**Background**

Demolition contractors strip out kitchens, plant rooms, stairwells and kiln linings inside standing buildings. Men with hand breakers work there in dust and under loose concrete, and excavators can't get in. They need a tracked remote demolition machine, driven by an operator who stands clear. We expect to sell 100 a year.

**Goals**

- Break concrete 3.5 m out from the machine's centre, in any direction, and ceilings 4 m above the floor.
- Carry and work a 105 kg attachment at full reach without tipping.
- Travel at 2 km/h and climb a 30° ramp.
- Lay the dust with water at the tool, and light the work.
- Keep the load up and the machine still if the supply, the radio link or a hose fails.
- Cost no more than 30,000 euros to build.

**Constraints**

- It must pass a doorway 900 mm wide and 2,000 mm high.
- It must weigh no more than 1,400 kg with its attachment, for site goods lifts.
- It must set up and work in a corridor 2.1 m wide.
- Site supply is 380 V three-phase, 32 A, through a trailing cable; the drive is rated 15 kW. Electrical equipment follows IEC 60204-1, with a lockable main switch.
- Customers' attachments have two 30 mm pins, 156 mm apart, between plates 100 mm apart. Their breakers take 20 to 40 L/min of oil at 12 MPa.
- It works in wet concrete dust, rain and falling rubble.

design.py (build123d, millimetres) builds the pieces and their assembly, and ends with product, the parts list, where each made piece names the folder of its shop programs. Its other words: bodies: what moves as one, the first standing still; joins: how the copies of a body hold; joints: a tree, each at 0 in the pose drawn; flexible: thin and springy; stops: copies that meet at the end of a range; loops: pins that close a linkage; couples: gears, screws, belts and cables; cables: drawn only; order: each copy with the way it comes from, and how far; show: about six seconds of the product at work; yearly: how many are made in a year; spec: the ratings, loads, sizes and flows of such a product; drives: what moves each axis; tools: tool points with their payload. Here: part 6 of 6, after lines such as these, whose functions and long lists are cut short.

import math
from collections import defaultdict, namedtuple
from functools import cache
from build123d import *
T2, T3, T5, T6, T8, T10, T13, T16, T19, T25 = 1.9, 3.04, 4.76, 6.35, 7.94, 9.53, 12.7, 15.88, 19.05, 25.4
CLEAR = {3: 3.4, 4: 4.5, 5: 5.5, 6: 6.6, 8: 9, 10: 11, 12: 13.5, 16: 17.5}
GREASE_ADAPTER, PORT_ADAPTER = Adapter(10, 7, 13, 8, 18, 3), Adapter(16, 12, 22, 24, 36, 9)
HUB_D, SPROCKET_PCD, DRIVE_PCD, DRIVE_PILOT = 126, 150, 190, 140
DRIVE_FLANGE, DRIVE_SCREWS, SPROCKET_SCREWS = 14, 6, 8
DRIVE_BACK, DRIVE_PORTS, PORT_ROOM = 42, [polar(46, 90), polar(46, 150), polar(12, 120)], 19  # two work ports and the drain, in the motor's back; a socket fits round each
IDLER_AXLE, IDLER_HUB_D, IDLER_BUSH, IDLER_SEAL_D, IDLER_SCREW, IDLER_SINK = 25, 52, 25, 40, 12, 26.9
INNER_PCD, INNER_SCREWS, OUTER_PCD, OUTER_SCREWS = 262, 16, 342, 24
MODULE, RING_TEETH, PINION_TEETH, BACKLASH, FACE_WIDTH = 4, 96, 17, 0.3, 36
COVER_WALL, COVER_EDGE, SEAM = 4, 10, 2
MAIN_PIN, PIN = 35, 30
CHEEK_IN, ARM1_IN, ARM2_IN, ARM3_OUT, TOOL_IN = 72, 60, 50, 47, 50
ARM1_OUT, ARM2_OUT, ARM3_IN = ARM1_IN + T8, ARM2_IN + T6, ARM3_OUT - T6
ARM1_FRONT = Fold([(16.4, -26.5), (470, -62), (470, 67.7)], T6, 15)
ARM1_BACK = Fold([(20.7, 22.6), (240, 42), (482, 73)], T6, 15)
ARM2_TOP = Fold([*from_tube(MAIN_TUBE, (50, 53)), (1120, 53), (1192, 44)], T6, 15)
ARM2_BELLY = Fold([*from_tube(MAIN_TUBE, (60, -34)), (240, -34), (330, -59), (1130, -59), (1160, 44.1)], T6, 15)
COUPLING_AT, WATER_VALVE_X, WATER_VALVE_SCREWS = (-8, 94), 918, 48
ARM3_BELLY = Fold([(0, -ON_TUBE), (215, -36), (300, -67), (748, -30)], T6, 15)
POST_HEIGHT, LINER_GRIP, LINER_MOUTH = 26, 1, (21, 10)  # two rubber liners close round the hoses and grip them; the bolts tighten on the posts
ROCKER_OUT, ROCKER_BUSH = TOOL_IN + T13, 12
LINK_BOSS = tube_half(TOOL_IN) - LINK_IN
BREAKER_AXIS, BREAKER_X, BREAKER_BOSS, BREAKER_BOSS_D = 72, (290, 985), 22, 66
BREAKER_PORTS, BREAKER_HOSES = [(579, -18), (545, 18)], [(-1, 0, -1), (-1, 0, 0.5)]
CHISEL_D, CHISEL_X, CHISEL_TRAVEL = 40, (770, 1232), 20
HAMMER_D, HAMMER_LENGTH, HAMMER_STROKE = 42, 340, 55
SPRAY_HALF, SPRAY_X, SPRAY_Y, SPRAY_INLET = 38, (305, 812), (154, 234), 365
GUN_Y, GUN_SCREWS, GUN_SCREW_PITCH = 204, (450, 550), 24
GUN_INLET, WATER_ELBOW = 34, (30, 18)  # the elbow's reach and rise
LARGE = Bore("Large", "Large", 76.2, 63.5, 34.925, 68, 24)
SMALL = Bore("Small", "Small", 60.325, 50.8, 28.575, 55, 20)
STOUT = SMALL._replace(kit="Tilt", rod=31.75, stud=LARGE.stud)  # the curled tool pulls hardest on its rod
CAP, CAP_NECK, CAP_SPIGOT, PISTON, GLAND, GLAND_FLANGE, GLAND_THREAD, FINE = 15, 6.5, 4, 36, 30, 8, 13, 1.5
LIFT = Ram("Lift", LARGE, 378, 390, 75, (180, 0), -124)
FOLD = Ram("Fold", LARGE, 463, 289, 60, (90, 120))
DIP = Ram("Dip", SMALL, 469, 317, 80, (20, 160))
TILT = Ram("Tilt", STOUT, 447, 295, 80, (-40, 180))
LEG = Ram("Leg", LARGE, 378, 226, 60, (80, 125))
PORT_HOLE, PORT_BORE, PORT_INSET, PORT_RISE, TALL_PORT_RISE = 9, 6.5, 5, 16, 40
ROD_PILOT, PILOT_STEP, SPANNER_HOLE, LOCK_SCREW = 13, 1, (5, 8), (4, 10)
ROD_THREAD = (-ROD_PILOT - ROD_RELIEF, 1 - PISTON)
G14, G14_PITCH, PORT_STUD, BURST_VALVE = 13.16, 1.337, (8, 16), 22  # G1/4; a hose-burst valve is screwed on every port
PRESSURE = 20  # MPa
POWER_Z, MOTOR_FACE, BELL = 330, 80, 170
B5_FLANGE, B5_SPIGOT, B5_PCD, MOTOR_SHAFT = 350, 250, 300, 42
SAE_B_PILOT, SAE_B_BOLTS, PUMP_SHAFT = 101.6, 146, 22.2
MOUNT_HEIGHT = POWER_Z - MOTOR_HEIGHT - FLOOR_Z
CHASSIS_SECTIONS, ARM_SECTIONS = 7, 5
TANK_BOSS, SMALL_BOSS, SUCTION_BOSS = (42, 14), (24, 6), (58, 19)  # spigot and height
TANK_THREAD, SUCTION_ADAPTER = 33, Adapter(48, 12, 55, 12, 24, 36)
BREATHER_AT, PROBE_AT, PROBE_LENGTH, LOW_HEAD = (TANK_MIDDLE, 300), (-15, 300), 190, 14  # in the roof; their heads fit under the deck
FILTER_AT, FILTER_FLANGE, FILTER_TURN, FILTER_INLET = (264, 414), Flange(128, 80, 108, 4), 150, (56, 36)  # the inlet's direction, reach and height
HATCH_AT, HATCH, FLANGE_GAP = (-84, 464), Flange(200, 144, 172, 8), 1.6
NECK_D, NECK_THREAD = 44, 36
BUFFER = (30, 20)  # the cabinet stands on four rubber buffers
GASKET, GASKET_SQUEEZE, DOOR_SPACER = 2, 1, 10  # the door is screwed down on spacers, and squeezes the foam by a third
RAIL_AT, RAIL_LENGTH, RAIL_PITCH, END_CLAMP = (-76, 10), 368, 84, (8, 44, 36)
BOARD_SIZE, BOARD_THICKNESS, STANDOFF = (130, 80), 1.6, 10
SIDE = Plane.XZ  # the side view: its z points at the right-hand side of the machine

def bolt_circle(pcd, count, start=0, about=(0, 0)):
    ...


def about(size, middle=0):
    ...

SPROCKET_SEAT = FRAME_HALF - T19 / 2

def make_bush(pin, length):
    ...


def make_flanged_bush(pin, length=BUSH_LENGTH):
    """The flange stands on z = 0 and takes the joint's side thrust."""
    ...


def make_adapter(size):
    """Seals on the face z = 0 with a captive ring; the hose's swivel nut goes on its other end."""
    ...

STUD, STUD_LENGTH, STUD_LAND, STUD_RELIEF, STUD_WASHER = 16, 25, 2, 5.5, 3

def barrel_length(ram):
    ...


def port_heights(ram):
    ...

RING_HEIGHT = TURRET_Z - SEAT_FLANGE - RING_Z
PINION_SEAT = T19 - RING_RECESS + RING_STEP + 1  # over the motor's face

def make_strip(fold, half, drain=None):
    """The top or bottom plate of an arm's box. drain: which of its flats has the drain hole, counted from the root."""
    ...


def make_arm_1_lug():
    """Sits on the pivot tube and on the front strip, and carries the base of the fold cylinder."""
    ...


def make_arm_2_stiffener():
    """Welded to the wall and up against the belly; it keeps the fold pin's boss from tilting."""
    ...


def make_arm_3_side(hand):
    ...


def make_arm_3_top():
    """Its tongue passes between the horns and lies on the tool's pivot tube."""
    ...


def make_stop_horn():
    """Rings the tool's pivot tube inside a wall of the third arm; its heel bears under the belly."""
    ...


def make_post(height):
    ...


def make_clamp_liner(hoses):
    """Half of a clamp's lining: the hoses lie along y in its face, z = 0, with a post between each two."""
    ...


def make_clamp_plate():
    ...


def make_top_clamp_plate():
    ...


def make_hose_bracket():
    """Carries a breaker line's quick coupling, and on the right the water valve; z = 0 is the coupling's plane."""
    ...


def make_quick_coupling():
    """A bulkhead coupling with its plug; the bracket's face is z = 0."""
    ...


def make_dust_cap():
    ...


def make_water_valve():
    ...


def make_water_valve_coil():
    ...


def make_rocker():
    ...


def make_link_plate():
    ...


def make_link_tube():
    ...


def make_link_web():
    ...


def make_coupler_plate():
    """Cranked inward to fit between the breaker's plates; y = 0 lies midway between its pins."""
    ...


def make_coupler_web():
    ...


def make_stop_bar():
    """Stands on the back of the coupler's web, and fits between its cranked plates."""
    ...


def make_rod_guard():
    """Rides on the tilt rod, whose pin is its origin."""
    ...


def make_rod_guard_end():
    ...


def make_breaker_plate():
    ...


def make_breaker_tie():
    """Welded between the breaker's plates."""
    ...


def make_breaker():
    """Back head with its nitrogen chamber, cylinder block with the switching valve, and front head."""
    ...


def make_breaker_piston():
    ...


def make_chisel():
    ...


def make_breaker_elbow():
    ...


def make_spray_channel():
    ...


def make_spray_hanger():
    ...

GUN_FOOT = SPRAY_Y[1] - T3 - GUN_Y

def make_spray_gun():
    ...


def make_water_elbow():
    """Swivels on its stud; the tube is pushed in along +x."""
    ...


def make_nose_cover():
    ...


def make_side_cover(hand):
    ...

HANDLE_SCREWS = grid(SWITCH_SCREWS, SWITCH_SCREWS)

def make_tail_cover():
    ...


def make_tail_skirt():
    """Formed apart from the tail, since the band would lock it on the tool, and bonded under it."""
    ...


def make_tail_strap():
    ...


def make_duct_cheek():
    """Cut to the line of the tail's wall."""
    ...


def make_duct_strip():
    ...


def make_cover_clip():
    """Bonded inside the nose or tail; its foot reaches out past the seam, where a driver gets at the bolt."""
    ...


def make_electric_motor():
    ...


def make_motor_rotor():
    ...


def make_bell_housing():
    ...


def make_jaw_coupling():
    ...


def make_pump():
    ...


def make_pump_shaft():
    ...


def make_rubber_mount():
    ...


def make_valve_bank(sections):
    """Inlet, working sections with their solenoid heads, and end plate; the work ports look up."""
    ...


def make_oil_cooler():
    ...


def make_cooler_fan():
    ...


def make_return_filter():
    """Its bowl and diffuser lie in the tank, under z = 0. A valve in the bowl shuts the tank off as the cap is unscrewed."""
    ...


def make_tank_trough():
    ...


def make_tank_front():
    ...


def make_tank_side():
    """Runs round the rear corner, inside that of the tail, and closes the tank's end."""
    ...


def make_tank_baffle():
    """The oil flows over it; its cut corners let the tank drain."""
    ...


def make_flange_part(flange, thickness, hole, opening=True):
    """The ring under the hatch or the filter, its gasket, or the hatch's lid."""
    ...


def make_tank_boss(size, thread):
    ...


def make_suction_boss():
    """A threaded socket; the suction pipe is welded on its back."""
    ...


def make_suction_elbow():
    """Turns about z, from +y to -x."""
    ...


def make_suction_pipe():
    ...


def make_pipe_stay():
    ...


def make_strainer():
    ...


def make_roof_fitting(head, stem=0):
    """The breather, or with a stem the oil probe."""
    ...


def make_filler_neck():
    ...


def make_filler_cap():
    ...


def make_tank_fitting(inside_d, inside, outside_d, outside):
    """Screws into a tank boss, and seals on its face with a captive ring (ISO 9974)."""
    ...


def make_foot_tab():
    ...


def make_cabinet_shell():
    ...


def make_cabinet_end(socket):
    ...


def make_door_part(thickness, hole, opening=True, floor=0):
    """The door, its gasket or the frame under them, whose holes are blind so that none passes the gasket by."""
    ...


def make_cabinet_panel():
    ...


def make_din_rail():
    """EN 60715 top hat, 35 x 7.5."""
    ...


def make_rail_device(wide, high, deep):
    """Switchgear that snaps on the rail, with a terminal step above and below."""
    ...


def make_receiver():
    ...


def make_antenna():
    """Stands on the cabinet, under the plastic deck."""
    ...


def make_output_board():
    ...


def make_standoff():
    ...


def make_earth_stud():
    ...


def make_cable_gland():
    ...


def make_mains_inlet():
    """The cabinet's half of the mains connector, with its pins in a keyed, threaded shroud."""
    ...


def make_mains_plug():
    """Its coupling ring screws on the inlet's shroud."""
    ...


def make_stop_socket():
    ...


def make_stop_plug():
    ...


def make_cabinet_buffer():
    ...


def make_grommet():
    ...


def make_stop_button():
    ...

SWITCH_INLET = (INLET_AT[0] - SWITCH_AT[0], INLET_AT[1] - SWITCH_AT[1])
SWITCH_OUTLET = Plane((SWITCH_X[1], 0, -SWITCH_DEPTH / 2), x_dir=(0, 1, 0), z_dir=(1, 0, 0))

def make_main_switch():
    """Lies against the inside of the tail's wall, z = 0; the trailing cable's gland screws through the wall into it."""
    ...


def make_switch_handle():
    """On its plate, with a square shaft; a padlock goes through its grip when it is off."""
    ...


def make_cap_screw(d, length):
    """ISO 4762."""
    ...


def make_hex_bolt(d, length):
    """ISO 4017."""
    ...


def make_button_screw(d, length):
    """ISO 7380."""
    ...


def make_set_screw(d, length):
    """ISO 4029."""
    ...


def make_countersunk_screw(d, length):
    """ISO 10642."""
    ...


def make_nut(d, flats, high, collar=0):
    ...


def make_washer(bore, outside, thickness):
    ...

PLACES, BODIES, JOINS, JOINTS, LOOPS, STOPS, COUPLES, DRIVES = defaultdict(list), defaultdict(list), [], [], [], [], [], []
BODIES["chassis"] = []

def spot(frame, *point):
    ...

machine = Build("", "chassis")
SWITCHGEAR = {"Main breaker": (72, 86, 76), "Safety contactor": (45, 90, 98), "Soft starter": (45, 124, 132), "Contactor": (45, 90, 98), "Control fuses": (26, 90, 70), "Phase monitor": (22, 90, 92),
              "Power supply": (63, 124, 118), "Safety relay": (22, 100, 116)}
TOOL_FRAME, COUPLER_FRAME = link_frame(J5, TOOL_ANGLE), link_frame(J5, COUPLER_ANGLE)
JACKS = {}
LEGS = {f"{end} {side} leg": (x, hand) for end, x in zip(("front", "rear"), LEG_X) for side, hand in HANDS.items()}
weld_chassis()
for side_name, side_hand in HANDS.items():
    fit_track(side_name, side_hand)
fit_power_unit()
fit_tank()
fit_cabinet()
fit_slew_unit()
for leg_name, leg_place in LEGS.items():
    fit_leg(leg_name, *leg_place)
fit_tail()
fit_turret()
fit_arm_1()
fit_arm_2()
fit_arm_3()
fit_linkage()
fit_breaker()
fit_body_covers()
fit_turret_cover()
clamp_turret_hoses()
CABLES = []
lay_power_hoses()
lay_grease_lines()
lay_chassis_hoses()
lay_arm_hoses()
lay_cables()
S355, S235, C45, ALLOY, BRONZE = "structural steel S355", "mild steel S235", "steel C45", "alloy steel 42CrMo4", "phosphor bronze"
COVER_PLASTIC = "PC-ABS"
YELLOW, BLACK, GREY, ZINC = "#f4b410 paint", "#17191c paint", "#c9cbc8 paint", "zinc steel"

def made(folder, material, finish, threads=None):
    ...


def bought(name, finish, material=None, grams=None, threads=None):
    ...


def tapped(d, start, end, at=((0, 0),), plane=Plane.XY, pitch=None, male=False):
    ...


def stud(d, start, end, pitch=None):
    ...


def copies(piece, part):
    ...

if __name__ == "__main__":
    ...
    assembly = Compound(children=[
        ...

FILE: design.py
        *copies("Second arm stiffener", make_arm_2_stiffener()),  # Second arm stiffener
        *copies("Third arm left side", make_arm_3_side(-1)),  # Third arm left side
        *copies("Third arm right side", make_arm_3_side(1)),  # Third arm right side
        *copies("Stop horn", make_stop_horn()),  # Stop horn
        *copies("First arm front", make_strip(ARM1_FRONT, ARM1_IN, drain=0)),  # First arm front
        *copies("First arm back", make_strip(ARM1_BACK, ARM1_IN)),  # First arm back
        *copies("Second arm top", make_strip(ARM2_TOP, ARM2_IN)),  # Second arm top

        *copies("Second arm belly", make_strip(ARM2_BELLY, ARM2_IN, drain=1)),  # Second arm belly
        *copies("Third arm top", make_arm_3_top()),  # Third arm top
        *copies("Third arm belly", make_strip(ARM3_BELLY, ARM3_IN)),  # Third arm belly
        *copies("First arm lug", make_arm_1_lug()),  # First arm lug
        *copies("Clamp post", make_post(POST_HEIGHT)),  # Clamp post
        *copies("Clamp plate", make_clamp_plate()),  # Clamp plate
        *copies("Top clamp plate", make_top_clamp_plate()),  # Top clamp plate
        *copies("Clamp liner", make_clamp_liner(3)),  # Clamp liner
        *copies("Top clamp liner", make_clamp_liner(2)),  # Top clamp liner
        *copies("Hose bracket", make_hose_bracket()),  # Hose bracket
        *copies("Quick coupling", make_quick_coupling()),  # Quick coupling
        *copies("Bulkhead nut", make_nut(20, 27, 7)),  # Bulkhead nut
        *copies("Dust cap", make_dust_cap()),  # Dust cap
        *copies("Water valve", make_water_valve()),  # Water valve
        *copies("Water valve coil", make_water_valve_coil()),  # Water valve coil
        *copies("Rocker", make_rocker()),  # Rocker
        *copies("Rocker bush", make_bush(PIN, ROCKER_BUSH)),  # Rocker bush
        *copies("Link bush", make_flanged_bush(PIN, LINK_BOSS)),  # Link bush
        *copies("Link plate", make_link_plate()),  # Link plate
        *copies("Link tube", make_link_tube()),  # Link tube
        *copies("Link web", make_link_web()),  # Link web
        *copies("Coupler plate", make_coupler_plate()),  # Coupler plate
        *copies("Coupler web", make_coupler_web()),  # Coupler web
        *copies("Stop bar", make_stop_bar()),  # Stop bar
        *copies("Rod guard", make_rod_guard()),  # Rod guard
        *copies("Rod guard end", make_rod_guard_end()),  # Rod guard end
        *copies("Breaker plate", make_breaker_plate()),  # Breaker plate
        *copies("Breaker tie", make_breaker_tie()),  # Breaker tie
        *copies("Breaker", make_breaker()),  # Breaker
        *copies("Breaker piston", make_breaker_piston()),  # Breaker piston
        *copies("Chisel", make_chisel()),  # Chisel
        *copies("Breaker elbow", make_breaker_elbow()),  # Breaker elbow
        *copies("Spray channel", make_spray_channel()),  # Spray channel
        *copies("Spray hanger", make_spray_hanger()),  # Spray hanger
        *copies("Spray gun", make_spray_gun()),  # Spray gun
        *copies("Water elbow", make_water_elbow()),  # Water elbow
        *copies("Nose cover", make_nose_cover()),  # Nose cover
        *copies("Left side cover", make_side_cover(1)),  # Left side cover
        *copies("Right side cover", make_side_cover(-1)),  # Right side cover
        *copies("Tail cover", make_tail_cover()),  # Tail cover
        *copies("Tail skirt", make_tail_skirt()),  # Tail skirt
        *copies("Tail strap", make_tail_strap()),  # Tail strap
        *copies("Cover clip", make_cover_clip()),  # Cover clip
        *copies("Electric motor", make_electric_motor()),  # Electric motor
        *copies("Motor rotor", make_motor_rotor()),  # Motor rotor
        *copies("Bell housing", make_bell_housing()),  # Bell housing
        *copies("Jaw coupling", make_jaw_coupling()),  # Jaw coupling
        *copies("Pump", make_pump()),  # Pump
        *copies("Pump shaft", make_pump_shaft()),  # Pump shaft
        *copies("Rubber mount", make_rubber_mount()),  # Rubber mount
        *copies("Chassis valve bank", make_valve_bank(CHASSIS_SECTIONS)),  # Chassis valve bank
        *copies("Arm valve bank", make_valve_bank(ARM_SECTIONS)),  # Arm valve bank
        *copies("Oil cooler", make_oil_cooler()),  # Oil cooler
        *copies("Cooler fan", make_cooler_fan()),  # Cooler fan
        *copies("Duct cheek", make_duct_cheek()),  # Duct cheek
        *copies("Duct strip", make_duct_strip()),  # Duct strip
        *copies("Return filter", make_return_filter()),  # Return filter
        *copies("Tank trough", make_tank_trough()),  # Tank trough
        *copies("Tank front", make_tank_front()),  # Tank front
        *copies("Tank baffle", make_tank_baffle()),  # Tank baffle
        *copies("Tank side", make_tank_side()),  # Tank side
        *copies("Tank boss", make_tank_boss(TANK_BOSS, TANK_THREAD)),  # Tank boss
        *copies("Small tank boss", make_tank_boss(SMALL_BOSS, PORT_ADAPTER.thread)),  # Small tank boss
        *copies("Suction boss", make_suction_boss()),  # Suction boss
        *copies("Suction elbow", make_suction_elbow()),  # Suction elbow
        *copies("Suction pipe", make_suction_pipe()),  # Suction pipe
        *copies("Pipe stay", make_pipe_stay()),  # Pipe stay
        *copies("Hatch ring", make_flange_part(HATCH, T13, 8)),  # Hatch ring
        *copies("Hatch gasket", make_flange_part(HATCH, GASKET, CLEAR[8])),  # Hatch gasket
        *copies("Hatch lid", make_flange_part(HATCH, T5, CLEAR[8], opening=False)),  # Hatch lid
        *copies("Filter ring", make_flange_part(FILTER_FLANGE, T13, 8)),  # Filter ring
        *copies("Filter gasket", make_flange_part(FILTER_FLANGE, GASKET, CLEAR[8])),  # Filter gasket
        *copies("Filler neck", make_filler_neck()),  # Filler neck
        *copies("Foot tab", make_foot_tab()),  # Foot tab
        *copies("Filler cap", make_filler_cap()),  # Filler cap
        *copies("Suction strainer", make_strainer()),  # Suction strainer
        *copies("Suction adapter", make_adapter(SUCTION_ADAPTER)),  # Suction adapter
        *copies("Leak oil fitting", make_tank_fitting(16, 30, 16, 30)),  # Leak oil fitting
        *copies("Drain plug", make_tank_fitting(14, 26, 30, 13)),  # Drain plug
        *copies("Oil probe", make_roof_fitting(20, PROBE_LENGTH)),  # Oil probe
        *copies("Breather", make_roof_fitting(44)),  # Breather
        *copies("Cabinet shell", make_cabinet_shell()),  # Cabinet shell
        *copies("Cabinet end", make_cabinet_end(socket=False)),  # Cabinet end
        *copies("Cabinet inlet end", make_cabinet_end(socket=True)),  # Cabinet inlet end
        *copies("Cabinet panel", make_cabinet_panel()),  # Cabinet panel
        *copies("Door frame", make_door_part(T16, 6, floor=2.5)),  # Door frame
        *copies("Door gasket", make_door_part(GASKET + GASKET_SQUEEZE, DOOR_SPACER)),  # Door gasket
        *copies("Cabinet door", make_door_part(T2, CLEAR[6], opening=False)),  # Cabinet door
        *copies("Door spacer", make_washer(6.4, DOOR_SPACER, GASKET)),  # Door spacer
        *copies("Cabinet buffer", make_cabinet_buffer()),  # Cabinet buffer
        *copies("DIN rail", make_din_rail()),  # DIN rail
        *copies("End clamp", make_rail_device(*END_CLAMP)),  # End clamp
        *copies("Control fuses", make_rail_device(*SWITCHGEAR["Control fuses"])),  # Control fuses
        *copies("Main breaker", make_rail_device(*SWITCHGEAR["Main breaker"])),  # Main breaker
        *copies("Contactor", make_rail_device(*SWITCHGEAR["Contactor"])),  # Contactor
        *copies("Safety contactor", make_rail_device(*SWITCHGEAR["Safety contactor"])),  # Safety contactor
        *copies("Soft starter", make_rail_device(*SWITCHGEAR["Soft starter"])),  # Soft starter
        *copies("Phase monitor", make_rail_device(*SWITCHGEAR["Phase monitor"])),  # Phase monitor
        *copies("Power supply", make_rail_device(*SWITCHGEAR["Power supply"])),  # Power supply
        *copies("Safety relay", make_rail_device(*SWITCHGEAR["Safety relay"])),  # Safety relay
        *copies("Radio controller", make_receiver()),  # Radio controller
        *copies("Antenna", make_antenna()),  # Antenna
        *copies("Antenna nut", make_nut(12, 17, 4)),  # Antenna nut
        *copies("Output board", make_output_board()),  # Output board
        *copies("Standoff", make_standoff()),  # Standoff
        *copies("Earth stud", make_earth_stud()),  # Earth stud
        *copies("Cable gland", make_cable_gland()),  # Cable gland
        *copies("Mains inlet", make_mains_inlet()),  # Mains inlet
        *copies("Mains plug", make_mains_plug()),  # Mains plug
        *copies("Stop socket", make_stop_socket()),  # Stop socket
        *copies("Stop plug", make_stop_plug()),  # Stop plug
        *copies("Grommet", make_grommet()),  # Grommet
        *copies("Gland nut", make_nut(32, 38, 6)),  # Gland nut
        *copies("Stop button", make_stop_button()),  # Stop button
        *copies("Stop button nut", make_nut(22, 27, 5)),  # Stop button nut
        *copies("Main switch", make_main_switch()),  # Main switch
        *copies("Switch handle", make_switch_handle()),  # Switch handle
        *copies("Screw M3x6", make_cap_screw(3, 6)),  # Screw M3x6
        *copies("Screw M5x10", make_cap_screw(5, 10)),  # Screw M5x10
        *copies("Screw M8x16", make_cap_screw(8, 16)),  # Screw M8x16
        *copies("Screw M10x25", make_cap_screw(10, 25)),  # Screw M10x25
        *copies("Screw M10x35", make_cap_screw(10, 35)),  # Screw M10x35
        *copies("Screw M12x30", make_cap_screw(12, 30)),  # Screw M12x30
        *copies("Screw M12x45", make_cap_screw(12, 45)),  # Screw M12x45
        *copies("Screw M12x60", make_cap_screw(12, 60)),  # Screw M12x60
        *copies("Bolt M8x12", make_hex_bolt(8, 12)),  # Bolt M8x12
        *copies("Bolt M8x16", make_hex_bolt(8, 16)),  # Bolt M8x16
        *copies("Bolt M8x20", make_hex_bolt(8, 20)),  # Bolt M8x20
        *copies("Bolt M8x25", make_hex_bolt(8, 25)),  # Bolt M8x25
        *copies("Bolt M8x30", make_hex_bolt(8, 30)),  # Bolt M8x30
        *copies("Bolt M8x45", make_hex_bolt(8, 45)),  # Bolt M8x45
        *copies("Bolt M10x14", make_hex_bolt(10, 14)),  # Bolt M10x14
        *copies("Bolt M10x20", make_hex_bolt(10, 20)),  # Bolt M10x20
        *copies("Bolt M12x40", make_hex_bolt(12, 40)),  # Bolt M12x40
        *copies("Bolt M16x35", make_hex_bolt(16, 35)),  # Bolt M16x35
        *copies("Bolt M16x150", make_hex_bolt(16, 150)),  # Bolt M16x150
        *copies("Button screw M4x5", make_button_screw(4, 5)),  # Button screw M4x5
        *copies("Button screw M4x16", make_button_screw(4, 16)),  # Button screw M4x16
        *copies("Button screw M5x6", make_button_screw(5, 6)),  # Button screw M5x6
        *copies("Button screw M6x12", make_button_screw(6, 12)),  # Button screw M6x12
        *copies("Button screw M8x12", make_button_screw(8, 12)),  # Button screw M8x12
        *copies("Button screw M8x16", make_button_screw(8, 16)),  # Button screw M8x16
        *copies("Pad screw M8x30", make_countersunk_screw(8, 30)),  # Pad screw M8x30
        *copies("Axle screw M12x25", make_countersunk_screw(IDLER_SCREW, 25)),  # Axle screw M12x25
        *copies("Set screw M4x10", make_set_screw(*LOCK_SCREW)),  # Set screw M4x10
        *copies("Weld nut M8", make_nut(8, 14, 6.5)),  # Weld nut M8
        *copies("Lock nut M10", make_nut(10, 16, 8.4, 3)),  # Lock nut M10
        *copies("Thick washer M10", make_washer(10.5, 25, 4)),  # Thick washer M10
        *copies("Lock nut M16", make_nut(16, 24, 14.8, 4.8)),  # Lock nut M16
        *copies("Washer M16", make_washer(17, 30, 3)),  # Washer M16
        *copies("Large washer M16", make_washer(17, 50, 3)),  # Large washer M16
        *copies("Pin washer", make_washer(17, 40, STUD_WASHER)),  # Pin washer
        *copies("Washer M8", make_washer(8.4, 16, 1.6)),  # Washer M8
        *copies("Washer M10", make_washer(10.5, 20, 2)),  # Washer M10
        *copies("Shaft end washer", make_washer(8.4, 40, 3)),  # Shaft end washer
    ])

# Oil from each port of the lift cylinder to its side of the piston
FLOWS = [{"of": "oil", "bar": 10 * PRESSURE, "in": list(Vector(at) + 3 * Vector(way)), "out": spot(JACKS["lift"].frame, LIFT.start + height, 25), "bore": 4}
         for (_, at, way), height in zip(JACKS["lift"].ports, port_heights(LIFT))]
LEGS_DOWN = {f"{name} stroke": 210.5 for name in LEGS}
product = {
    "name": "Tracked remote demolition machine",
    "yearly": 100,
    "pieces": {
        "Tub floor": made("tub_floor", S355, BLACK),
        "Tub side": made("tub_side", S355, BLACK),
        "Tub end": made("tub_end", S355, BLACK),
        "Bracket spacer": made("bracket_spacer", S355, BLACK),
        "Pedestal block": made("pedestal_block", S355, BLACK),
        "Pedestal": made("pedestal", S355, BLACK),
        "Deck rib": made("deck_rib", S355, BLACK),
        "Deck strip": made("deck_strip", S355, BLACK),
        "Leg bracket": made("leg_bracket", "structural steel S690QL", BLACK),
        "Cable bracket": made("cable_bracket", S355, BLACK),
        "Cleat half": bought("half of a cable cleat for 19 mm trailing cable, with rounded mouths", "black plastic", "PA6-GF30", 90),
        "Bracket lid": made("bracket_lid", S355, BLACK),
        "Grille": made("grille", S235, BLACK),
        "Left fender": made("left_fender", S355, BLACK),
        "Right fender": made("right_fender", S355, BLACK),
        "Cooler bearer": made("cooler_bearer", S355, BLACK),
        "Cover post": made("cover_post", S355, BLACK),
        "Left track frame": made("left_track_frame", S235, BLACK),
        "Right track frame": made("right_track_frame", S235, BLACK),
        "Frame wall": made("frame_wall", S235, BLACK),
        "Track stub": made("track_stub", S355, BLACK),
        "Drive plate": made("drive_plate", S355, BLACK),
        "Drive stay": made("drive_stay", S355, BLACK),
        "Abutment": made("abutment", S355, BLACK),
        "Frame web": made("frame_web", S355, BLACK),
        "Yoke rail": made("yoke_rail", S355, BLACK),
        "Yoke back": made("yoke_back", S355, BLACK),
        "Yoke cheek": made("yoke_cheek", S355, BLACK),
        "Idler disc": made("idler_disc", S355, BLACK),
        "Idler hub": made("idler_hub", S355, BLACK),
        "Idler axle": made("idler_axle", ALLOY, "steel"),
        "Track roller": made("track_roller", C45, BLACK),
        "Roller axle": made("roller_axle", ALLOY, "steel"),
        "Sprocket": made("sprocket", "wear steel 450 HB", BLACK),
        "Rubber track": bought("rubber track 180 x 72 x 36 with steel cords and cores", "black rubber", "rubber", 27000),
        "Travel motor": bought("hydraulic travel motor 250 cm3 with turning case, brake valve and spring-applied disc brake 750 N m", BLACK, "cast iron", 11000, tapped(PORT_ADAPTER.thread, -DRIVE_BACK, 15 - DRIVE_BACK, DRIVE_PORTS, pitch=FINE)),
        "Travel motor hub": bought("hydraulic travel motor 250 cm3 with turning case, brake valve and spring-applied disc brake 750 N m", BLACK, "steel", 8000, tapped(10, SPROCKET_SEAT, SPROCKET_SEAT - 20, bolt_circle(SPROCKET_PCD, SPROCKET_SCREWS))),
        "Port adapter": bought("long hydraulic stud adapter M16x1.5 with a hose cone", ZINC, "steel", 90, stud(PORT_ADAPTER.thread, 0, -PORT_ADAPTER.stud, FINE)),
        "Track adjuster": bought("track adjuster, grease cylinder with recoil unit", BLACK, "steel", 3800),
        "Bush 20": made("bush_20", BRONZE, "bronze"),
        "Bush 25": made("bush_25", BRONZE, "bronze"),
        "Shaft seal 20": bought("shaft seal DIN 3760 AS 20 x 35 x 7", "black rubber", "rubber NBR", 7),
        "Shaft seal 25": bought("shaft seal DIN 3760 AS 25 x 40 x 7", "black rubber", "rubber NBR", 9),
        "Bush 30": made("bush_30", BRONZE, "bronze"),
        "Bush 35": made("bush_35", BRONZE, "bronze"),
        "Short bush": made("short_bush", BRONZE, "bronze"),
        "Eye bush": made("eye_bush", BRONZE, "bronze"),
        "Leg pivot tube": made("leg_pivot_tube", S355, BLACK),
        "First arm tube": made("first_arm_tube", S355, YELLOW),
        "Second arm tube": made("second_arm_tube", S355, YELLOW),
        "Link boss": made("link_boss", S355, YELLOW),
        "Pivot tube": made("pivot_tube", S355, YELLOW),
        "Anchor boss": made("anchor_boss", S355, BLACK),
        "Leg rod boss": made("leg_rod_boss", S355, YELLOW),
        "Leg ear boss": made("leg_ear_boss", S355, YELLOW),
        "Turret pivot boss": made("turret_pivot_boss", S355, BLACK),
        "Trunnion boss": made("trunnion_boss", S355, BLACK),
        "First arm fork boss": made("first_arm_fork_boss", S355, YELLOW),
        "First arm cylinder boss": made("first_arm_cylinder_boss", S355, YELLOW),
        "First arm lug boss": made("first_arm_lug_boss", S355, YELLOW),
        "Second arm fork boss": made("second_arm_fork_boss", S355, YELLOW),
        "Fold rod boss": made("fold_rod_boss", S355, YELLOW),
        "Second arm cylinder boss": made("second_arm_cylinder_boss", S355, YELLOW),
        "Third arm cylinder boss": made("third_arm_cylinder_boss", S355, YELLOW),
        "Breaker boss": made("breaker_boss", S355, YELLOW),
        "Leg rod pin": made("leg_rod_pin", ALLOY, "steel"),
        "Turret pin": made("turret_pin", ALLOY, "steel"),
        "Lift rod pin": made("lift_rod_pin", ALLOY, "steel"),
        "Fold base pin": made("fold_base_pin", ALLOY, "steel"),
        "Elbow pin": made("elbow_pin", ALLOY, "steel"),
        "Fold rod pin": made("fold_rod_pin", ALLOY, "steel"),
        "Second arm cylinder pin": made("second_arm_cylinder_pin", ALLOY, "steel"),
        "Wrist pin": made("wrist_pin", ALLOY, "steel"),
        "Third arm cylinder pin": made("third_arm_cylinder_pin", ALLOY, "steel"),
        "Coupler pin": made("coupler_pin", ALLOY, "steel"),
        "Grease nipple": bought("flush grease nipple M10 x 1.5", ZINC, "steel", 5, stud(10, 0, -6.5)),
        "Cone nipple": bought("grease nipple DIN 71412 A M6", ZINC, "steel", 3, stud(6, 0, -5.5)),
        "Grease adapter": bought("grease line adapter M10 x 1.5", ZINC, "steel", 16, stud(GREASE_ADAPTER.thread, 0, -GREASE_ADAPTER.stud)),
        "Pin flag": made("pin_flag", S355, "blackened steel"),
        "Leg anchor pin": made("leg_anchor_pin", ALLOY, "steel"),
        "Leg pivot pin": made("leg_pivot_pin", ALLOY, "steel"),
        "Anchor keeper": made("pin_keeper", S355, BLACK),
        "Pivot keeper": made("pin_keeper", S355, YELLOW),
        "Rocker pin": made("rocker_pin", ALLOY, "steel"),
        "Knuckle pin": made("knuckle_pin", ALLOY, "steel"),
        "Drilled breaker boss": made("drilled_breaker_boss", S355, YELLOW),
        "Upper breaker pin": made("upper_breaker_pin", ALLOY, "steel"),
        "Lower breaker pin": made("lower_breaker_pin", ALLOY, YELLOW),
        "Pin collar": made("pin_collar", S355, "blackened steel"),
        "Spring pin": bought("spring pin ISO 8752 8 x 70", "steel", "spring steel", 16),
        "Left-hand leg": made("left_hand_leg", S355, YELLOW),
        "Right-hand leg": made("right_hand_leg", S355, YELLOW),
        "Leg cheek": made("leg_cheek", S355, YELLOW),
        "Leg doubler": made("leg_doubler", S355, YELLOW),
        "Leg belly": made("leg_belly", S355, YELLOW),
        "Foot": made("foot", S355, YELLOW),
        "Foot pad": made("foot_pad", "rubber NR", "black rubber"),
        "Pad sleeve": made("pad_sleeve", S235, "blackened steel"),
        "Leg guard": made("leg_guard", S235, BLACK),
        "Leg guard cap": made("leg_guard_cap", S235, BLACK),
        "Guard saddle": made("guard_saddle", S355, BLACK),
        "Lift barrel": made("lift_barrel", S355, BLACK, tapped(LARGE.gland_thread, barrel_length(LIFT), barrel_length(LIFT) - GLAND_THREAD, pitch=FINE)),
        "Lift rod": made("lift_rod", C45, "chrome", stud(LARGE.stud, *ROD_THREAD, FINE)),
        "Fold barrel": made("fold_barrel", S355, BLACK, tapped(LARGE.gland_thread, barrel_length(FOLD), barrel_length(FOLD) - GLAND_THREAD, pitch=FINE)),
        "Fold rod": made("fold_rod", C45, "chrome", stud(LARGE.stud, *ROD_THREAD, FINE)),
        "Dip barrel": made("dip_barrel", S355, BLACK, tapped(SMALL.gland_thread, barrel_length(DIP), barrel_length(DIP) - GLAND_THREAD, pitch=FINE)),
        "Dip rod": made("dip_rod", C45, "chrome", stud(SMALL.stud, *ROD_THREAD, FINE)),
        "Tilt barrel": made("tilt_barrel", S355, BLACK, tapped(SMALL.gland_thread, barrel_length(TILT), barrel_length(TILT) - GLAND_THREAD, pitch=FINE)),
        "Tilt rod": made("tilt_rod", C45, "chrome", stud(STOUT.stud, *ROD_THREAD, FINE)),
        "Leg barrel": made("leg_barrel", S355, BLACK, tapped(LARGE.gland_thread, barrel_length(LEG), barrel_length(LEG) - GLAND_THREAD, pitch=FINE)),
        "Leg rod": made("leg_rod", C45, "chrome", stud(LARGE.stud, *ROD_THREAD, FINE)),
        "Large base cap": made("large_base_cap", S355, BLACK),
        "Large gland": made("large_gland", "cast iron", BLACK, stud(LARGE.gland_thread, -3, -GLAND_THREAD, FINE)),
        "Large piston": made("large_piston", "cast iron", "cast iron", tapped(LARGE.stud, PISTON - ROD_PILOT - 1, 0, pitch=FINE)),
        "Large piston seal": bought("piston seal with back-up rings, for a 63.5 bore", "blue rubber", "rubber NBR", 4),
        "Large piston O-ring": bought("ORING 24x2.5", "black rubber", "rubber NBR"),
        "Large guide ring": {**bought("split guide ring 4 x 1.55 for a 63.5 bore", "#7a4a26 plastic", "acetal (POM)", 2), "flexible": True},
        "Large rod seal": bought("polyurethane rod seal, 40 MPa, for a 34.9 rod", "blue rubber", "rubber PU", 3),
        "Large wiper": bought("wiper seal for a 34.9 rod", "black rubber", "rubber NBR", 2),
        "Large gland O-ring": bought("ORING 59.5x2.5", "black rubber", "rubber NBR"),
        "Small base cap": made("small_base_cap", S355, BLACK),
        "Small gland": made("small_gland", "cast iron", BLACK, stud(SMALL.gland_thread, -3, -GLAND_THREAD, FINE)),
        "Small piston": made("small_piston", "cast iron", "cast iron", tapped(SMALL.stud, PISTON - ROD_PILOT - 1, 0, pitch=FINE)),
        "Small piston seal": bought("piston seal with back-up rings, for a 50.8 bore", "blue rubber", "rubber NBR", 4),
        "Small piston O-ring": bought("ORING 20x2.5", "black rubber", "rubber NBR"),
        "Small guide ring": {**bought("split guide ring 4 x 1.55 for a 50.8 bore", "#7a4a26 plastic", "acetal (POM)", 2), "flexible": True},
        "Small rod seal": bought("polyurethane rod seal, 40 MPa, for a 28.6 rod", "blue rubber", "rubber PU", 3),
        "Small wiper": bought("wiper seal for a 28.6 rod", "black rubber", "rubber NBR", 2),
        "Small gland O-ring": bought("ORING 46.8x2.5", "black rubber", "rubber NBR"),
        "Tilt gland": made("tilt_gland", "cast iron", BLACK, stud(STOUT.gland_thread, -3, -GLAND_THREAD, FINE)),
        "Tilt piston": made("tilt_piston", "cast iron", "cast iron", tapped(STOUT.stud, PISTON - ROD_PILOT - 1, 0, pitch=FINE)),
        "Tilt piston O-ring": bought("ORING 24x2.5", "black rubber", "rubber NBR"),
        "Tilt rod seal": bought("polyurethane rod seal, 40 MPa, for a 31.75 rod", "blue rubber", "rubber PU", 3),
        "Tilt wiper": bought("wiper seal for a 31.75 rod", "black rubber", "rubber NBR", 2),
        "Trunnion collar": made("trunnion_collar", S355, BLACK),
        "Trunnion socket": made("trunnion_socket", S355, BLACK),
        "Trunnion pin": made("trunnion_pin", ALLOY, "steel"),
        "Screw post": made("screw_post", S235, BLACK),
        "Cylinder eye": made("cylinder_eye", S355, BLACK),
        "Tilt rod eye": made("tilt_rod_eye", S355, BLACK),
        "Port elbow": bought("weld-on hydraulic port elbow G1/4", "steel", "mild steel S235", 25, tapped(G14, *PORT_STUD, [(0, PORT_RISE)], Plane.YZ, G14_PITCH, male=True)),
        "Tall port elbow": bought("weld-on hydraulic port elbow G1/4, long", "steel", "mild steel S235", 47, tapped(G14, *PORT_STUD, [(0, TALL_PORT_RISE)], Plane.YZ, G14_PITCH, male=True)),
        "Burst valve": bought("hose-burst valve G1/4, 35 MPa, shuts at 25 L/min", ZINC, "steel", 30, tapped(G14, 0, PORT_STUD[1] - PORT_STUD[0], pitch=G14_PITCH)),
        "Slew inner race": bought("four-point ball slewing ring, 230 x 392, outside teeth m4 z96", "blackened steel", "steel", 14500),
        "Slew outer race": bought("four-point ball slewing ring, 230 x 392, outside teeth m4 z96", "blackened steel", "steel", 16000, tapped(12, RING_HEIGHT, RING_HEIGHT - 24, bolt_circle(OUTER_PCD, OUTER_SCREWS))),
        "Slew pinion": made("slew_pinion", ALLOY, "steel"),
        "Slew motor": bought("orbital hydraulic motor 250 cm3, SAE A, splined shaft in taper roller bearings for 20 kN, spring-applied brake 450 N m, counterbalance and 9 MPa relief valves", BLACK, "cast iron", 11000),
        "Slew motor shaft": bought("orbital hydraulic motor 250 cm3, SAE A, splined shaft in taper roller bearings for 20 kN, spring-applied brake 450 N m, counterbalance and 9 MPa relief valves", "steel", "steel", 700, tapped(8, PINION_SEAT + FACE_WIDTH - 0.5, PINION_SEAT + FACE_WIDTH - 20.5)),
        "Rotary union": bought("hydraulic rotary union, 3 passages, with 8-way slip ring 24 V 10 A", BLACK, "cast iron", 4500),
        "Union spindle": bought("hydraulic rotary union, 3 passages, with 8-way slip ring 24 V 10 A", "steel", "steel", 4000),
        "Turret plate": made("turret_plate", S355, BLACK),
        "Ring seat": made("ring_seat", S355, BLACK),
        "Torque pin": bought("spring pin ISO 8752 10 x 32", "steel", "spring steel", 12),
        "Turret cheek": made("turret_cheek", S355, BLACK),
        "Cover tab": made("cover_tab", S355, BLACK),
        "Grease block": made("grease_block", S355, BLACK),
        "Turret roof": made("turret_roof", S235, YELLOW),
        "Left turret wall": made("left_turret_wall", S235, YELLOW),
        "Left lamp pocket": made("left_lamp_pocket", S235, YELLOW),
        "Right turret wall": made("right_turret_wall", S235, YELLOW),
        "Right lamp pocket": made("right_lamp_pocket", S235, YELLOW),
        "Pocket cheek": made("pocket_cheek", S235, YELLOW),
        "Lamp hood": made("lamp_hood", S235, YELLOW),
        "Work lamp": bought("LED work lamp 24 V 18 W, six lenses, IP67", BLACK, "aluminium", 380, tapped(8, 0, 12)),
        "Lamp lens": bought("LED work lamp 24 V 18 W, six lenses, IP67", "#e8e8e4 plastic", "PC", 30),
        "First arm left side": made("first_arm_left_side", S355, YELLOW),
        "First arm right side": made("first_arm_right_side", S355, YELLOW),
        "First arm left doubler": made("first_arm_left_doubler", S355, YELLOW),
        "First arm right doubler": made("first_arm_right_doubler", S355, YELLOW),
        "First arm stiffener": made("first_arm_stiffener", S355, YELLOW),
        "Second arm left side": made("second_arm_left_side", S355, YELLOW),
        "Second arm right side": made("second_arm_right_side", S355, YELLOW),
        "Second arm left doubler": made("second_arm_left_doubler", S355, YELLOW),
        "Second arm right doubler": made("second_arm_right_doubler", S355, YELLOW),
        "Left root doubler": made("left_root_doubler", S355, YELLOW),
        "Right root doubler": made("right_root_doubler", S355, YELLOW),
        "Second arm stiffener": made("second_arm_stiffener", S355, YELLOW),
        "Third arm left side": made("third_arm_left_side", S355, YELLOW),
        "Third arm right side": made("third_arm_right_side", S355, YELLOW),
        "Stop horn": made("stop_horn", S355, YELLOW),
        "First arm front": made("first_arm_front", S355, YELLOW),
        "First arm back": made("first_arm_back", S355, YELLOW),
        "Second arm top": made("second_arm_top", S355, YELLOW),
        "Second arm belly": made("second_arm_belly", S355, YELLOW),
        "Third arm top": made("third_arm_top", S355, YELLOW),
        "Third arm belly": made("third_arm_belly", S355, YELLOW),
        "First arm lug": made("first_arm_lug", S355, YELLOW),
        "Clamp post": made("clamp_post", S235, YELLOW),
        "Clamp plate": made("clamp_plate", S235, ZINC),
        "Top clamp plate": made("top_clamp_plate", S235, ZINC),
        "Clamp liner": made("clamp_liner", "rubber NBR", "black rubber"),
        "Top clamp liner": made("top_clamp_liner", "rubber NBR", "black rubber"),
        "Hose bracket": made("hose_bracket", S235, YELLOW),
        "Quick coupling": bought("hydraulic quick coupling ISO 7241-A 1/2 inch, bulkhead, with plug", ZINC, "steel", 480, stud(20, 0, -34, FINE)),
        "Bulkhead nut": bought("bulkhead nut M20x1.5", ZINC, "steel", 18, tapped(20, 0, 7, pitch=FINE)),
        "Dust cap": bought("dust cap on a tether, for a 1/2 inch coupling", "#e0262c plastic", "PVC", 8),
        "Water valve": bought("solenoid water valve G1/4, 24 V 12 W", "brass", "brass", 520, tapped(5, 0, 8, [(0, y) for y in about(WATER_VALVE_SCREWS)])),
        "Water valve coil": bought("solenoid water valve G1/4, 24 V 12 W", "black plastic", "PA6", 210),
        "Rocker": made("rocker", S355, YELLOW),
        "Rocker bush": bought("self-lubricating bronze bush with graphite plugs, 30 x 36 x 12", "bronze", "bronze", 30),
        "Link bush": bought("flanged self-lubricating bronze bush with graphite plugs, 30 x 36 x 24", "bronze", "bronze", 70),
        "Link plate": made("link_plate", S355, YELLOW),
        "Link tube": made("link_tube", S355, YELLOW),
        "Link web": made("link_web", S355, YELLOW),
        "Coupler plate": made("coupler_plate", S355, YELLOW),
        "Coupler web": made("coupler_web", S355, YELLOW),
        "Stop bar": made("stop_bar", S355, YELLOW),
        "Rod guard": made("rod_guard", S235, BLACK),
        "Rod guard end": made("rod_guard_end", S235, BLACK),
        "Breaker plate": made("breaker_plate", S355, YELLOW),
        "Breaker tie": made("breaker_tie", S355, YELLOW),
        "Breaker": bought("hydraulic breaker, 40 mm chisel, 20 to 40 L/min at 12 MPa", BLACK, "steel", 49000, tapped(20, 0, -16, BREAKER_PORTS, SIDE, FINE)),
        "Breaker piston": bought("hydraulic breaker, 40 mm chisel, 20 to 40 L/min at 12 MPa", "steel", "steel", 4000),
        "Chisel": bought("hydraulic breaker, 40 mm chisel, 20 to 40 L/min at 12 MPa", "blackened steel", "steel", 4200),
        "Breaker elbow": bought("hydraulic swept elbow M20x1.5 for 1/2 inch hose", ZINC, "steel", 190, stud(20, 0, -14, FINE)),
        "Spray channel": made("spray_channel", S235, YELLOW),
        "Spray hanger": made("spray_hanger", S235, YELLOW),
        "Spray gun": bought("water spray lance with two mounting blocks", "black plastic", "aluminium", 520, tapped(6, -GUN_FOOT, 12 - GUN_FOOT, [(x, z) for x in GUN_SCREWS for z in about(GUN_SCREW_PITCH)], SIDE) + tapped(G14, GUN_INLET, GUN_INLET - 12, [(SPRAY_INLET, 0)], pitch=G14_PITCH)),
        "Water elbow": bought("push-in swivel elbow G1/4 for 10 mm tube", "chrome", "brass", 45, stud(G14, 0, -8, G14_PITCH)),
        "Nose cover": made("nose_cover", COVER_PLASTIC, YELLOW),
        "Left side cover": made("left_side_cover", COVER_PLASTIC, YELLOW),
        "Right side cover": made("right_side_cover", COVER_PLASTIC, YELLOW),
        "Tail cover": made("tail_cover", COVER_PLASTIC, YELLOW),
        "Tail skirt": made("tail_skirt", COVER_PLASTIC, YELLOW),
        "Tail strap": made("tail_strap", S235, ZINC),
        "Cover clip": made("cover_clip", S235, ZINC),
        "Electric motor": bought("induction motor IEC 160 B35, 380 V 15 kW 30 A, 1460 rpm, with thermistors", "#3c5a78 paint", "cast iron", 88000),
        "Motor rotor": bought("induction motor IEC 160 B35, 380 V 15 kW 30 A, 1460 rpm, with thermistors", "steel", "steel", 30000),

        "Bell housing": bought("bell housing, IEC 350 flange to SAE B", "aluminium", "aluminium", 6000, tapped(16, 0, 20, bolt_circle(B5_PCD, 4, 45)) + tapped(12, BELL, BELL - 20, bolt_circle(SAE_B_BOLTS, 2))),
        "Jaw coupling": bought("jaw coupling size 42, keyed bores 42 and 22.2", "cast iron", "cast iron", 2700),
        "Pump": bought("axial piston pump 37 cm3, load-sensing and power-limited, 20 MPa, SAE B", BLACK, "cast iron", 18000),
        "Pump shaft": bought("axial piston pump 37 cm3, load-sensing and power-limited, 20 MPa, SAE B", "steel", "steel", 740),
        "Rubber mount": bought("anti-vibration mount 50 x 33, M10 stud and socket", "black rubber", "steel", 160, tapped(10, 0, 14) + stud(10, MOUNT_HEIGHT, MOUNT_HEIGHT + 35)),
        "Chassis valve bank": bought("proportional valve bank, 7 sections, CAN, 24 V 60 W, with relief, load-holding valves and pressure sensor", "#3a3d42 paint", "cast iron", 27000),
        "Arm valve bank": bought("proportional valve bank, 5 sections, CAN, 24 V 45 W, with load-holding valves, 25 MPa port reliefs with make-up checks, and a 12 MPa limit on the tool section", "#3a3d42 paint", "cast iron", 20000),
        "Oil cooler": bought("oil cooler 300 x 270 with fan motor 24 V 80 W", "aluminium", "aluminium", 6500),
        "Cooler fan": bought("oil cooler 300 x 270 with fan motor 24 V 80 W", "black plastic", "PA6", 1200),
        "Duct cheek": made("duct_cheek", "foam", "black rubber"),
        "Duct strip": made("duct_strip", "foam", "black rubber"),
        "Return filter": bought("side-mounted in-tank return filter 10 micron, 80 L/min, with self-closing service valve, diffuser and blockage switch", GREY, "aluminium", 2200),
        "Tank trough": made("tank_trough", S235, BLACK),
        "Tank front": made("tank_front", S235, BLACK),
        "Tank baffle": made("tank_baffle", S235, BLACK),
        "Tank side": made("tank_side", S235, BLACK),
        "Tank boss": made("tank_boss", S235, BLACK),
        "Small tank boss": made("small_tank_boss", S235, BLACK),
        "Suction boss": made("suction_boss", S235, BLACK),
        "Suction elbow": bought("butt-welding elbow 90 degrees, EN 10253 3D, 42.4 x 3.6", "steel", "mild steel S235", 250),
        "Suction pipe": made("suction_pipe", S235, "steel"),
        "Pipe stay": made("pipe_stay", S235, "steel"),
        "Hatch ring": made("hatch_ring", S235, BLACK),
        "Hatch gasket": made("hatch_gasket", "rubber NBR", "black rubber"),
        "Hatch lid": made("hatch_lid", S235, BLACK),
        "Filter ring": made("filter_ring", S235, BLACK),
        "Filter gasket": made("filter_gasket", "rubber NBR", "black rubber"),
        "Filler neck": made("filler_neck", S235, BLACK),
        "Foot tab": made("foot_tab", S235, BLACK),
        "Filler cap": bought("sealed filler cap M36x1.5 with dipstick", "chrome", "steel", 220, stud(NECK_THREAD, 0, -14, FINE)),
        "Suction strainer": bought("suction strainer M48x2, pleated, 36 bore, 90 L/min", ZINC, "steel", 560, stud(SUCTION_ADAPTER.thread, 0, -SUCTION_ADAPTER.stud, 2)),
        "Suction adapter": bought("stud adapter M48x2 with a hose cone", ZINC, "steel", 300, stud(SUCTION_ADAPTER.thread, 0, -SUCTION_ADAPTER.stud, 2)),
        "Leak oil fitting": bought("stud adapter M33x2 with a hose cone", ZINC, "steel", 210, stud(TANK_THREAD, 0, -14, 2)),
        "Drain plug": bought("drain plug M33x2", ZINC, "steel", 230, stud(TANK_THREAD, 0, -14, 2)),
        "Oil probe": bought("oil level and temperature sensor M16x1.5, 190 stem, 24 V", "brass", "brass", 110, stud(PORT_ADAPTER.thread, 0, -SMALL_BOSS[1] - 3, FINE)),
        "Breather": bought("low tank breather M16x1.5 with air filter, opens at 0.35 bar", ZINC, "steel", 70, stud(PORT_ADAPTER.thread, 0, -SMALL_BOSS[1] - 3, FINE)),
        "Cabinet shell": made("cabinet_shell", S235, BLACK),
        "Cabinet end": made("cabinet_end", S235, BLACK),
        "Cabinet inlet end": made("cabinet_inlet_end", S235, BLACK),
        "Cabinet panel": made("cabinet_panel", S235, BLACK),
        "Door frame": made("door_frame", S235, BLACK),
        "Door gasket": made("door_gasket", "foam", "black rubber"),
        "Cabinet door": made("cabinet_door", S235, GREY),
        "Door spacer": bought("spacer ring 6.4 x 10 x 2", ZINC, "steel", 1),
        "Cabinet buffer": bought("anti-vibration mount 30 x 20, M8 stud and socket", "black rubber", "steel", 40, stud(8, 0, -8) + tapped(8, BUFFER[1], BUFFER[1] - 10)),
        "DIN rail": bought("DIN rail 35 x 7.5, 368 long", ZINC, "steel", 95),
        "End clamp": bought("end clamp for a 35 mm DIN rail", "#b9bcbf plastic", "PA6 V0", 12),
        "Control fuses": bought("fuse terminal block, 3 poles, 500 V 4 A", "#b9bcbf plastic", "PC V0", 90),
        "Main breaker": bought("isolating circuit breaker, 3 poles, 380 V 40 A", "#b9bcbf plastic", "PC V0", 360),
        "Contactor": bought("contactor 380 V 38 A, coil 24 V 6 W, with a make and a mirror contact", "#b9bcbf plastic", "PC V0", 540),
        "Safety contactor": bought("contactor 380 V 38 A, coil 24 V 6 W, with a make and a mirror contact", "#b9bcbf plastic", "PC V0", 540),
        "Soft starter": bought("soft starter 380 V 38 A, control 24 V 5 W, with overload and thermistor relay", "#b9bcbf plastic", "PC V0", 900),
        "Phase monitor": bought("phase sequence monitor 380 V", "#b9bcbf plastic", "PC V0", 130),
        "Power supply": bought("power supply 380 V to 24 V 15 A", "#b9bcbf plastic", "PC V0", 1200),
        "Safety relay": bought("two-channel safety relay 24 V, with two outputs, feedback loop and monitored reset", "#b9bcbf plastic", "PC V0", 200),
        "Radio controller": bought("433 MHz radio receiver and machine controller, CAN, 24 V 5 W, with two monitored stop relays and a start relay", "#e07818 plastic", "PC V0", 450),
        "Antenna": bought("433 MHz puck antenna with sealing ring, M12x1 stud", "black plastic", "ABS", 45, stud(12, 0, -10, 1)),
        "Antenna nut": bought("panel nut M12x1", "brass", "brass", 4, tapped(12, 0, 4, pitch=1)),
        "Output board": made("output_board", "FR4", "green plastic"),
        "Standoff": bought("hexagon spacer M3 x 10, male and female", "brass", "brass", 2, stud(3, 0, -4) + tapped(3, STANDOFF, STANDOFF - 6)),
        "Earth stud": bought("earth stud M6 with nuts and ring terminals", "brass", "brass", 14, stud(6, 0, -6)),
        "Cable gland": bought("cable gland M32x1.5 with strain relief", "#d8d8d2 plastic", "PA6", 35, stud(32, 0, -13, FINE)),
        "Mains inlet": bought("keyed mains inlet M32x1.5, 3 poles and earth, 400 V 40 A, IP67, lockable", "#c0281e plastic", "PA6 V0", 50, stud(32, 0, -13, FINE) + stud(36, 8, 26, 2)),
        "Mains plug": bought("mains coupler with screw ring, 3 poles and earth, 400 V 40 A, IP67", "#c0281e plastic", "PA6 V0", 150, tapped(36, 12, 26, pitch=2)),
        "Stop socket": bought("M12 panel socket, A-coded, 4 poles, IP67", "brass", "brass", 14, stud(12, 0, -10, 1) + stud(12, 3, 12, 1)),
        "Stop plug": bought("straight M12 plug, A-coded, 4 poles, IP67", "black plastic", "PA6", 18, tapped(12, 4, 12, pitch=1)),
        "Grommet": bought("rubber grommet 6.5 x 10", "black rubber", "rubber EPDM", 1),
        "Gland nut": bought("gland lock nut M32x1.5", "#d8d8d2 plastic", "PA6", 5, tapped(32, 0, 6, pitch=FINE)),
        "Stop button": bought("emergency stop button 22 mm, two break contacts, IP67", "#d01818 plastic", "PC V0", 45, stud(22, 0, -30, 1)),
        "Stop button nut": bought("panel nut M22x1", "black plastic", "PA6", 3, tapped(22, 0, 5, pitch=1)),
        "Main switch": bought("enclosed switch-disconnector IEC 60947-3, 3 poles and earth terminal, 400 V 40 A, IP65", "#b9bcbf plastic", "PC V0", 420, tapped(32, 0, COVER_WALL - 14, [SWITCH_INLET], pitch=FINE) + tapped(32, 0, -14, plane=SWITCH_OUTLET, pitch=FINE) + tapped(4, 0, -10, HANDLE_SCREWS)),
        "Switch handle": bought("padlockable rotary handle 48 x 48, IP65", "black plastic", "PC V0", 50),
        "Screw M3x6": bought("ISO4762 M3x6", ZINC),
        "Screw M5x10": bought("ISO4762 M5x10", ZINC),
        "Screw M8x16": bought("ISO4762 M8x16", ZINC),
        "Screw M10x25": bought("ISO4762 M10x25", "blackened steel"),
        "Screw M10x35": bought("ISO4762 M10x35", "blackened steel"),
        "Screw M12x30": bought("ISO4762 M12x30", "blackened steel"),
        "Screw M12x45": bought("ISO4762 M12x45", "blackened steel"),
        "Screw M12x60": bought("ISO4762 M12x60", "blackened steel"),
        "Bolt M8x12": bought("ISO4017 M8x12", ZINC),
        "Bolt M8x16": bought("ISO4017 M8x16 with thread lock", ZINC),
        "Bolt M8x20": bought("ISO4017 M8x20 with thread lock", ZINC),
        "Bolt M8x25": bought("ISO4017 M8x25", ZINC),
        "Bolt M8x30": bought("ISO4017 M8x30 with thread lock", ZINC),
        "Bolt M8x45": bought("ISO4017 M8x45", ZINC),
        "Bolt M10x14": bought("ISO4017 M10x14 with thread lock", "blackened steel"),
        "Bolt M10x20": bought("ISO4017 M10x20", ZINC),
        "Bolt M12x40": bought("ISO4017 M12x40", "blackened steel"),
        "Bolt M16x35": bought("ISO4017 M16x35", ZINC),
        "Bolt M16x150": bought("ISO4017 M16x150", "blackened steel"),
        "Button screw M4x5": bought("ISO7380 M4x5", ZINC),
        "Button screw M4x16": bought("ISO7380 M4x16", ZINC),
        "Button screw M5x6": bought("ISO7380 M5x6", ZINC),
        "Button screw M6x12": bought("ISO7380 M6x12", ZINC),
        "Button screw M8x12": bought("ISO7380 M8x12", ZINC),
        "Button screw M8x16": bought("ISO7380 M8x16", ZINC),
        "Pad screw M8x30": bought("ISO10642 M8x30", ZINC),
        "Axle screw M12x25": bought("ISO10642 M12x25", ZINC),
        "Set screw M4x10": bought("ISO4029 M4x10", "blackened steel"),
        "Weld nut M8": bought("weld nut DIN 929 M8", YELLOW, "mild steel S235", 5, tapped(8, 0, 6.5)),
        "Lock nut M10": bought("ISO7040 M10", ZINC),
        "Thick washer M10": bought("washer DIN 7349 M10", ZINC, "steel", 13),
        "Lock nut M16": bought("ISO7040 M16", ZINC),
        "Washer M16": bought("ISO7089 M16", ZINC),
        "Large washer M16": bought("washer ISO 7093 M16", ZINC, "steel", 41),
        "Pin washer": bought("washer 17 x 40 x 3", ZINC, "steel", 24),
        "Washer M8": bought("ISO7089 M8", ZINC),
        "Washer M10": bought("ISO7089 M10", ZINC),
        "Shaft end washer": bought("washer 8.4 x 40 x 3", ZINC, "steel", 28),
        "Large back-up ring": {**bought("scarf-cut back-up ring 59.5 x 63.5 x 1.4", "white plastic", "PTFE", 1.2), "flexible": True},
        "Small back-up ring": {**bought("scarf-cut back-up ring 46.8 x 50.8 x 1.4", "white plastic", "PTFE", 0.9), "flexible": True},
    },
    "bodies": dict(BODIES),
    "joins": JOINS,
    "joints": JOINTS,
    "stops": STOPS,
    "loops": LOOPS,
    "couples": COUPLES,
    "drives": DRIVES,
    "tools": [{"on": "Coupler plate-1", "at": spot(TOOL_FRAME, 560, BREAKER_AXIS), "payload_kg": 105}],
    # 380 V three-phase, 32 A: site supply, 30 mA earth-leakage trip in a sealed box, 4 x 6 mm2 trailing cable, lockable main switch in the tail (IEC 60204-1), plug and inlet,
    #   main breaker 40 A, safety contactor, soft starter, contactor, 15 kW motor (30 A).
    # Earth: the supply's and the motor's cores share one stud on the cabinet's panel; a second stud has a lead to the chassis.
    # Behind the main breaker, 4 A control fuses feed the phase monitor and the power supply side by side.
    # 24 V, 15 A: from the power supply to the soft starter's control (0.2 A), the safety relay with the safety contactor's coil (0.35 A), and the output board, which fuses and switches:
    #   chassis valve bank (2.5 A and CAN: tracks, legs, slew), cooler fan (3.3 A), contactor coil (0.25 A), radio controller (0.2 A),
    #   and through the slip ring the arm valve bank (1.9 A and CAN: four cylinders, breaker), two lamps (1.5 A) and the water valve (0.5 A).
    # Inputs, passed on by the board to the controller: oil level and temperature, filter switch; the motor's thermistors trip the soft starter.
    # Stop: each channel of the safety relay runs through a contact of the stop button and a stop relay of the receiver, which opens on the transmitter's stop or a lost link;
    #   the phase monitor and the starter's trip contact lie in the loop too. One output feeds both valve banks and the contactor, the other the safety contactor.
    #   Only the transmitter's start key resets it, and only if the mirror contacts show both contactors open. The starter runs once both have closed.
    #   Without pressure, springs brake the tracks and the slew, and load-holding valves keep the cylinders; burst valves on their ports hold if a hose is cut.
    # Oil, 20 MPa and 54 L/min, limited to 15 kW: tank, pump, chassis bank, and through the rotary union the arm bank; back through the cooler and the filter in the tank's far end.
    #   A load-sensing line runs from both banks to the pump's regulator. The cases of the pump and of the three motors each drain to a port of their own in the tank.
    #   Port reliefs in the arm bank hold each cylinder to 25 MPa against outside loads.
    "cables": CABLES,
    "order": machine.steps,
    "show": [
        {"move": {"fold stroke": 70, "dip stroke": 100, "tilt stroke": -25, "left track": 120, "right track": 120}, "seconds": 1.2},
        {"move": {**LEGS_DOWN, "pump drive": 720, "fan": 720}, "seconds": 1.2},
        {"move": {"slew": -30, "lift stroke": 176, "fold stroke": 175, "dip stroke": 15, "tilt stroke": -95}, "seconds": 1.6},
        *[{"move": {"hammer": hammer, "chisel": chisel}, "seconds": 0.15} for hammer, chisel in ((-HAMMER_STROKE, -CHISEL_TRAVEL), (0, 0)) * 3],
        {"move": {"slew": 25, "lift stroke": 105, "fold stroke": 180, "dip stroke": 65, "tilt stroke": -190}, "seconds": 1.6},
    ],
    "spec": {"grams": 1205000, "volts": 380, "watts": 15000, "flows": FLOWS},
}
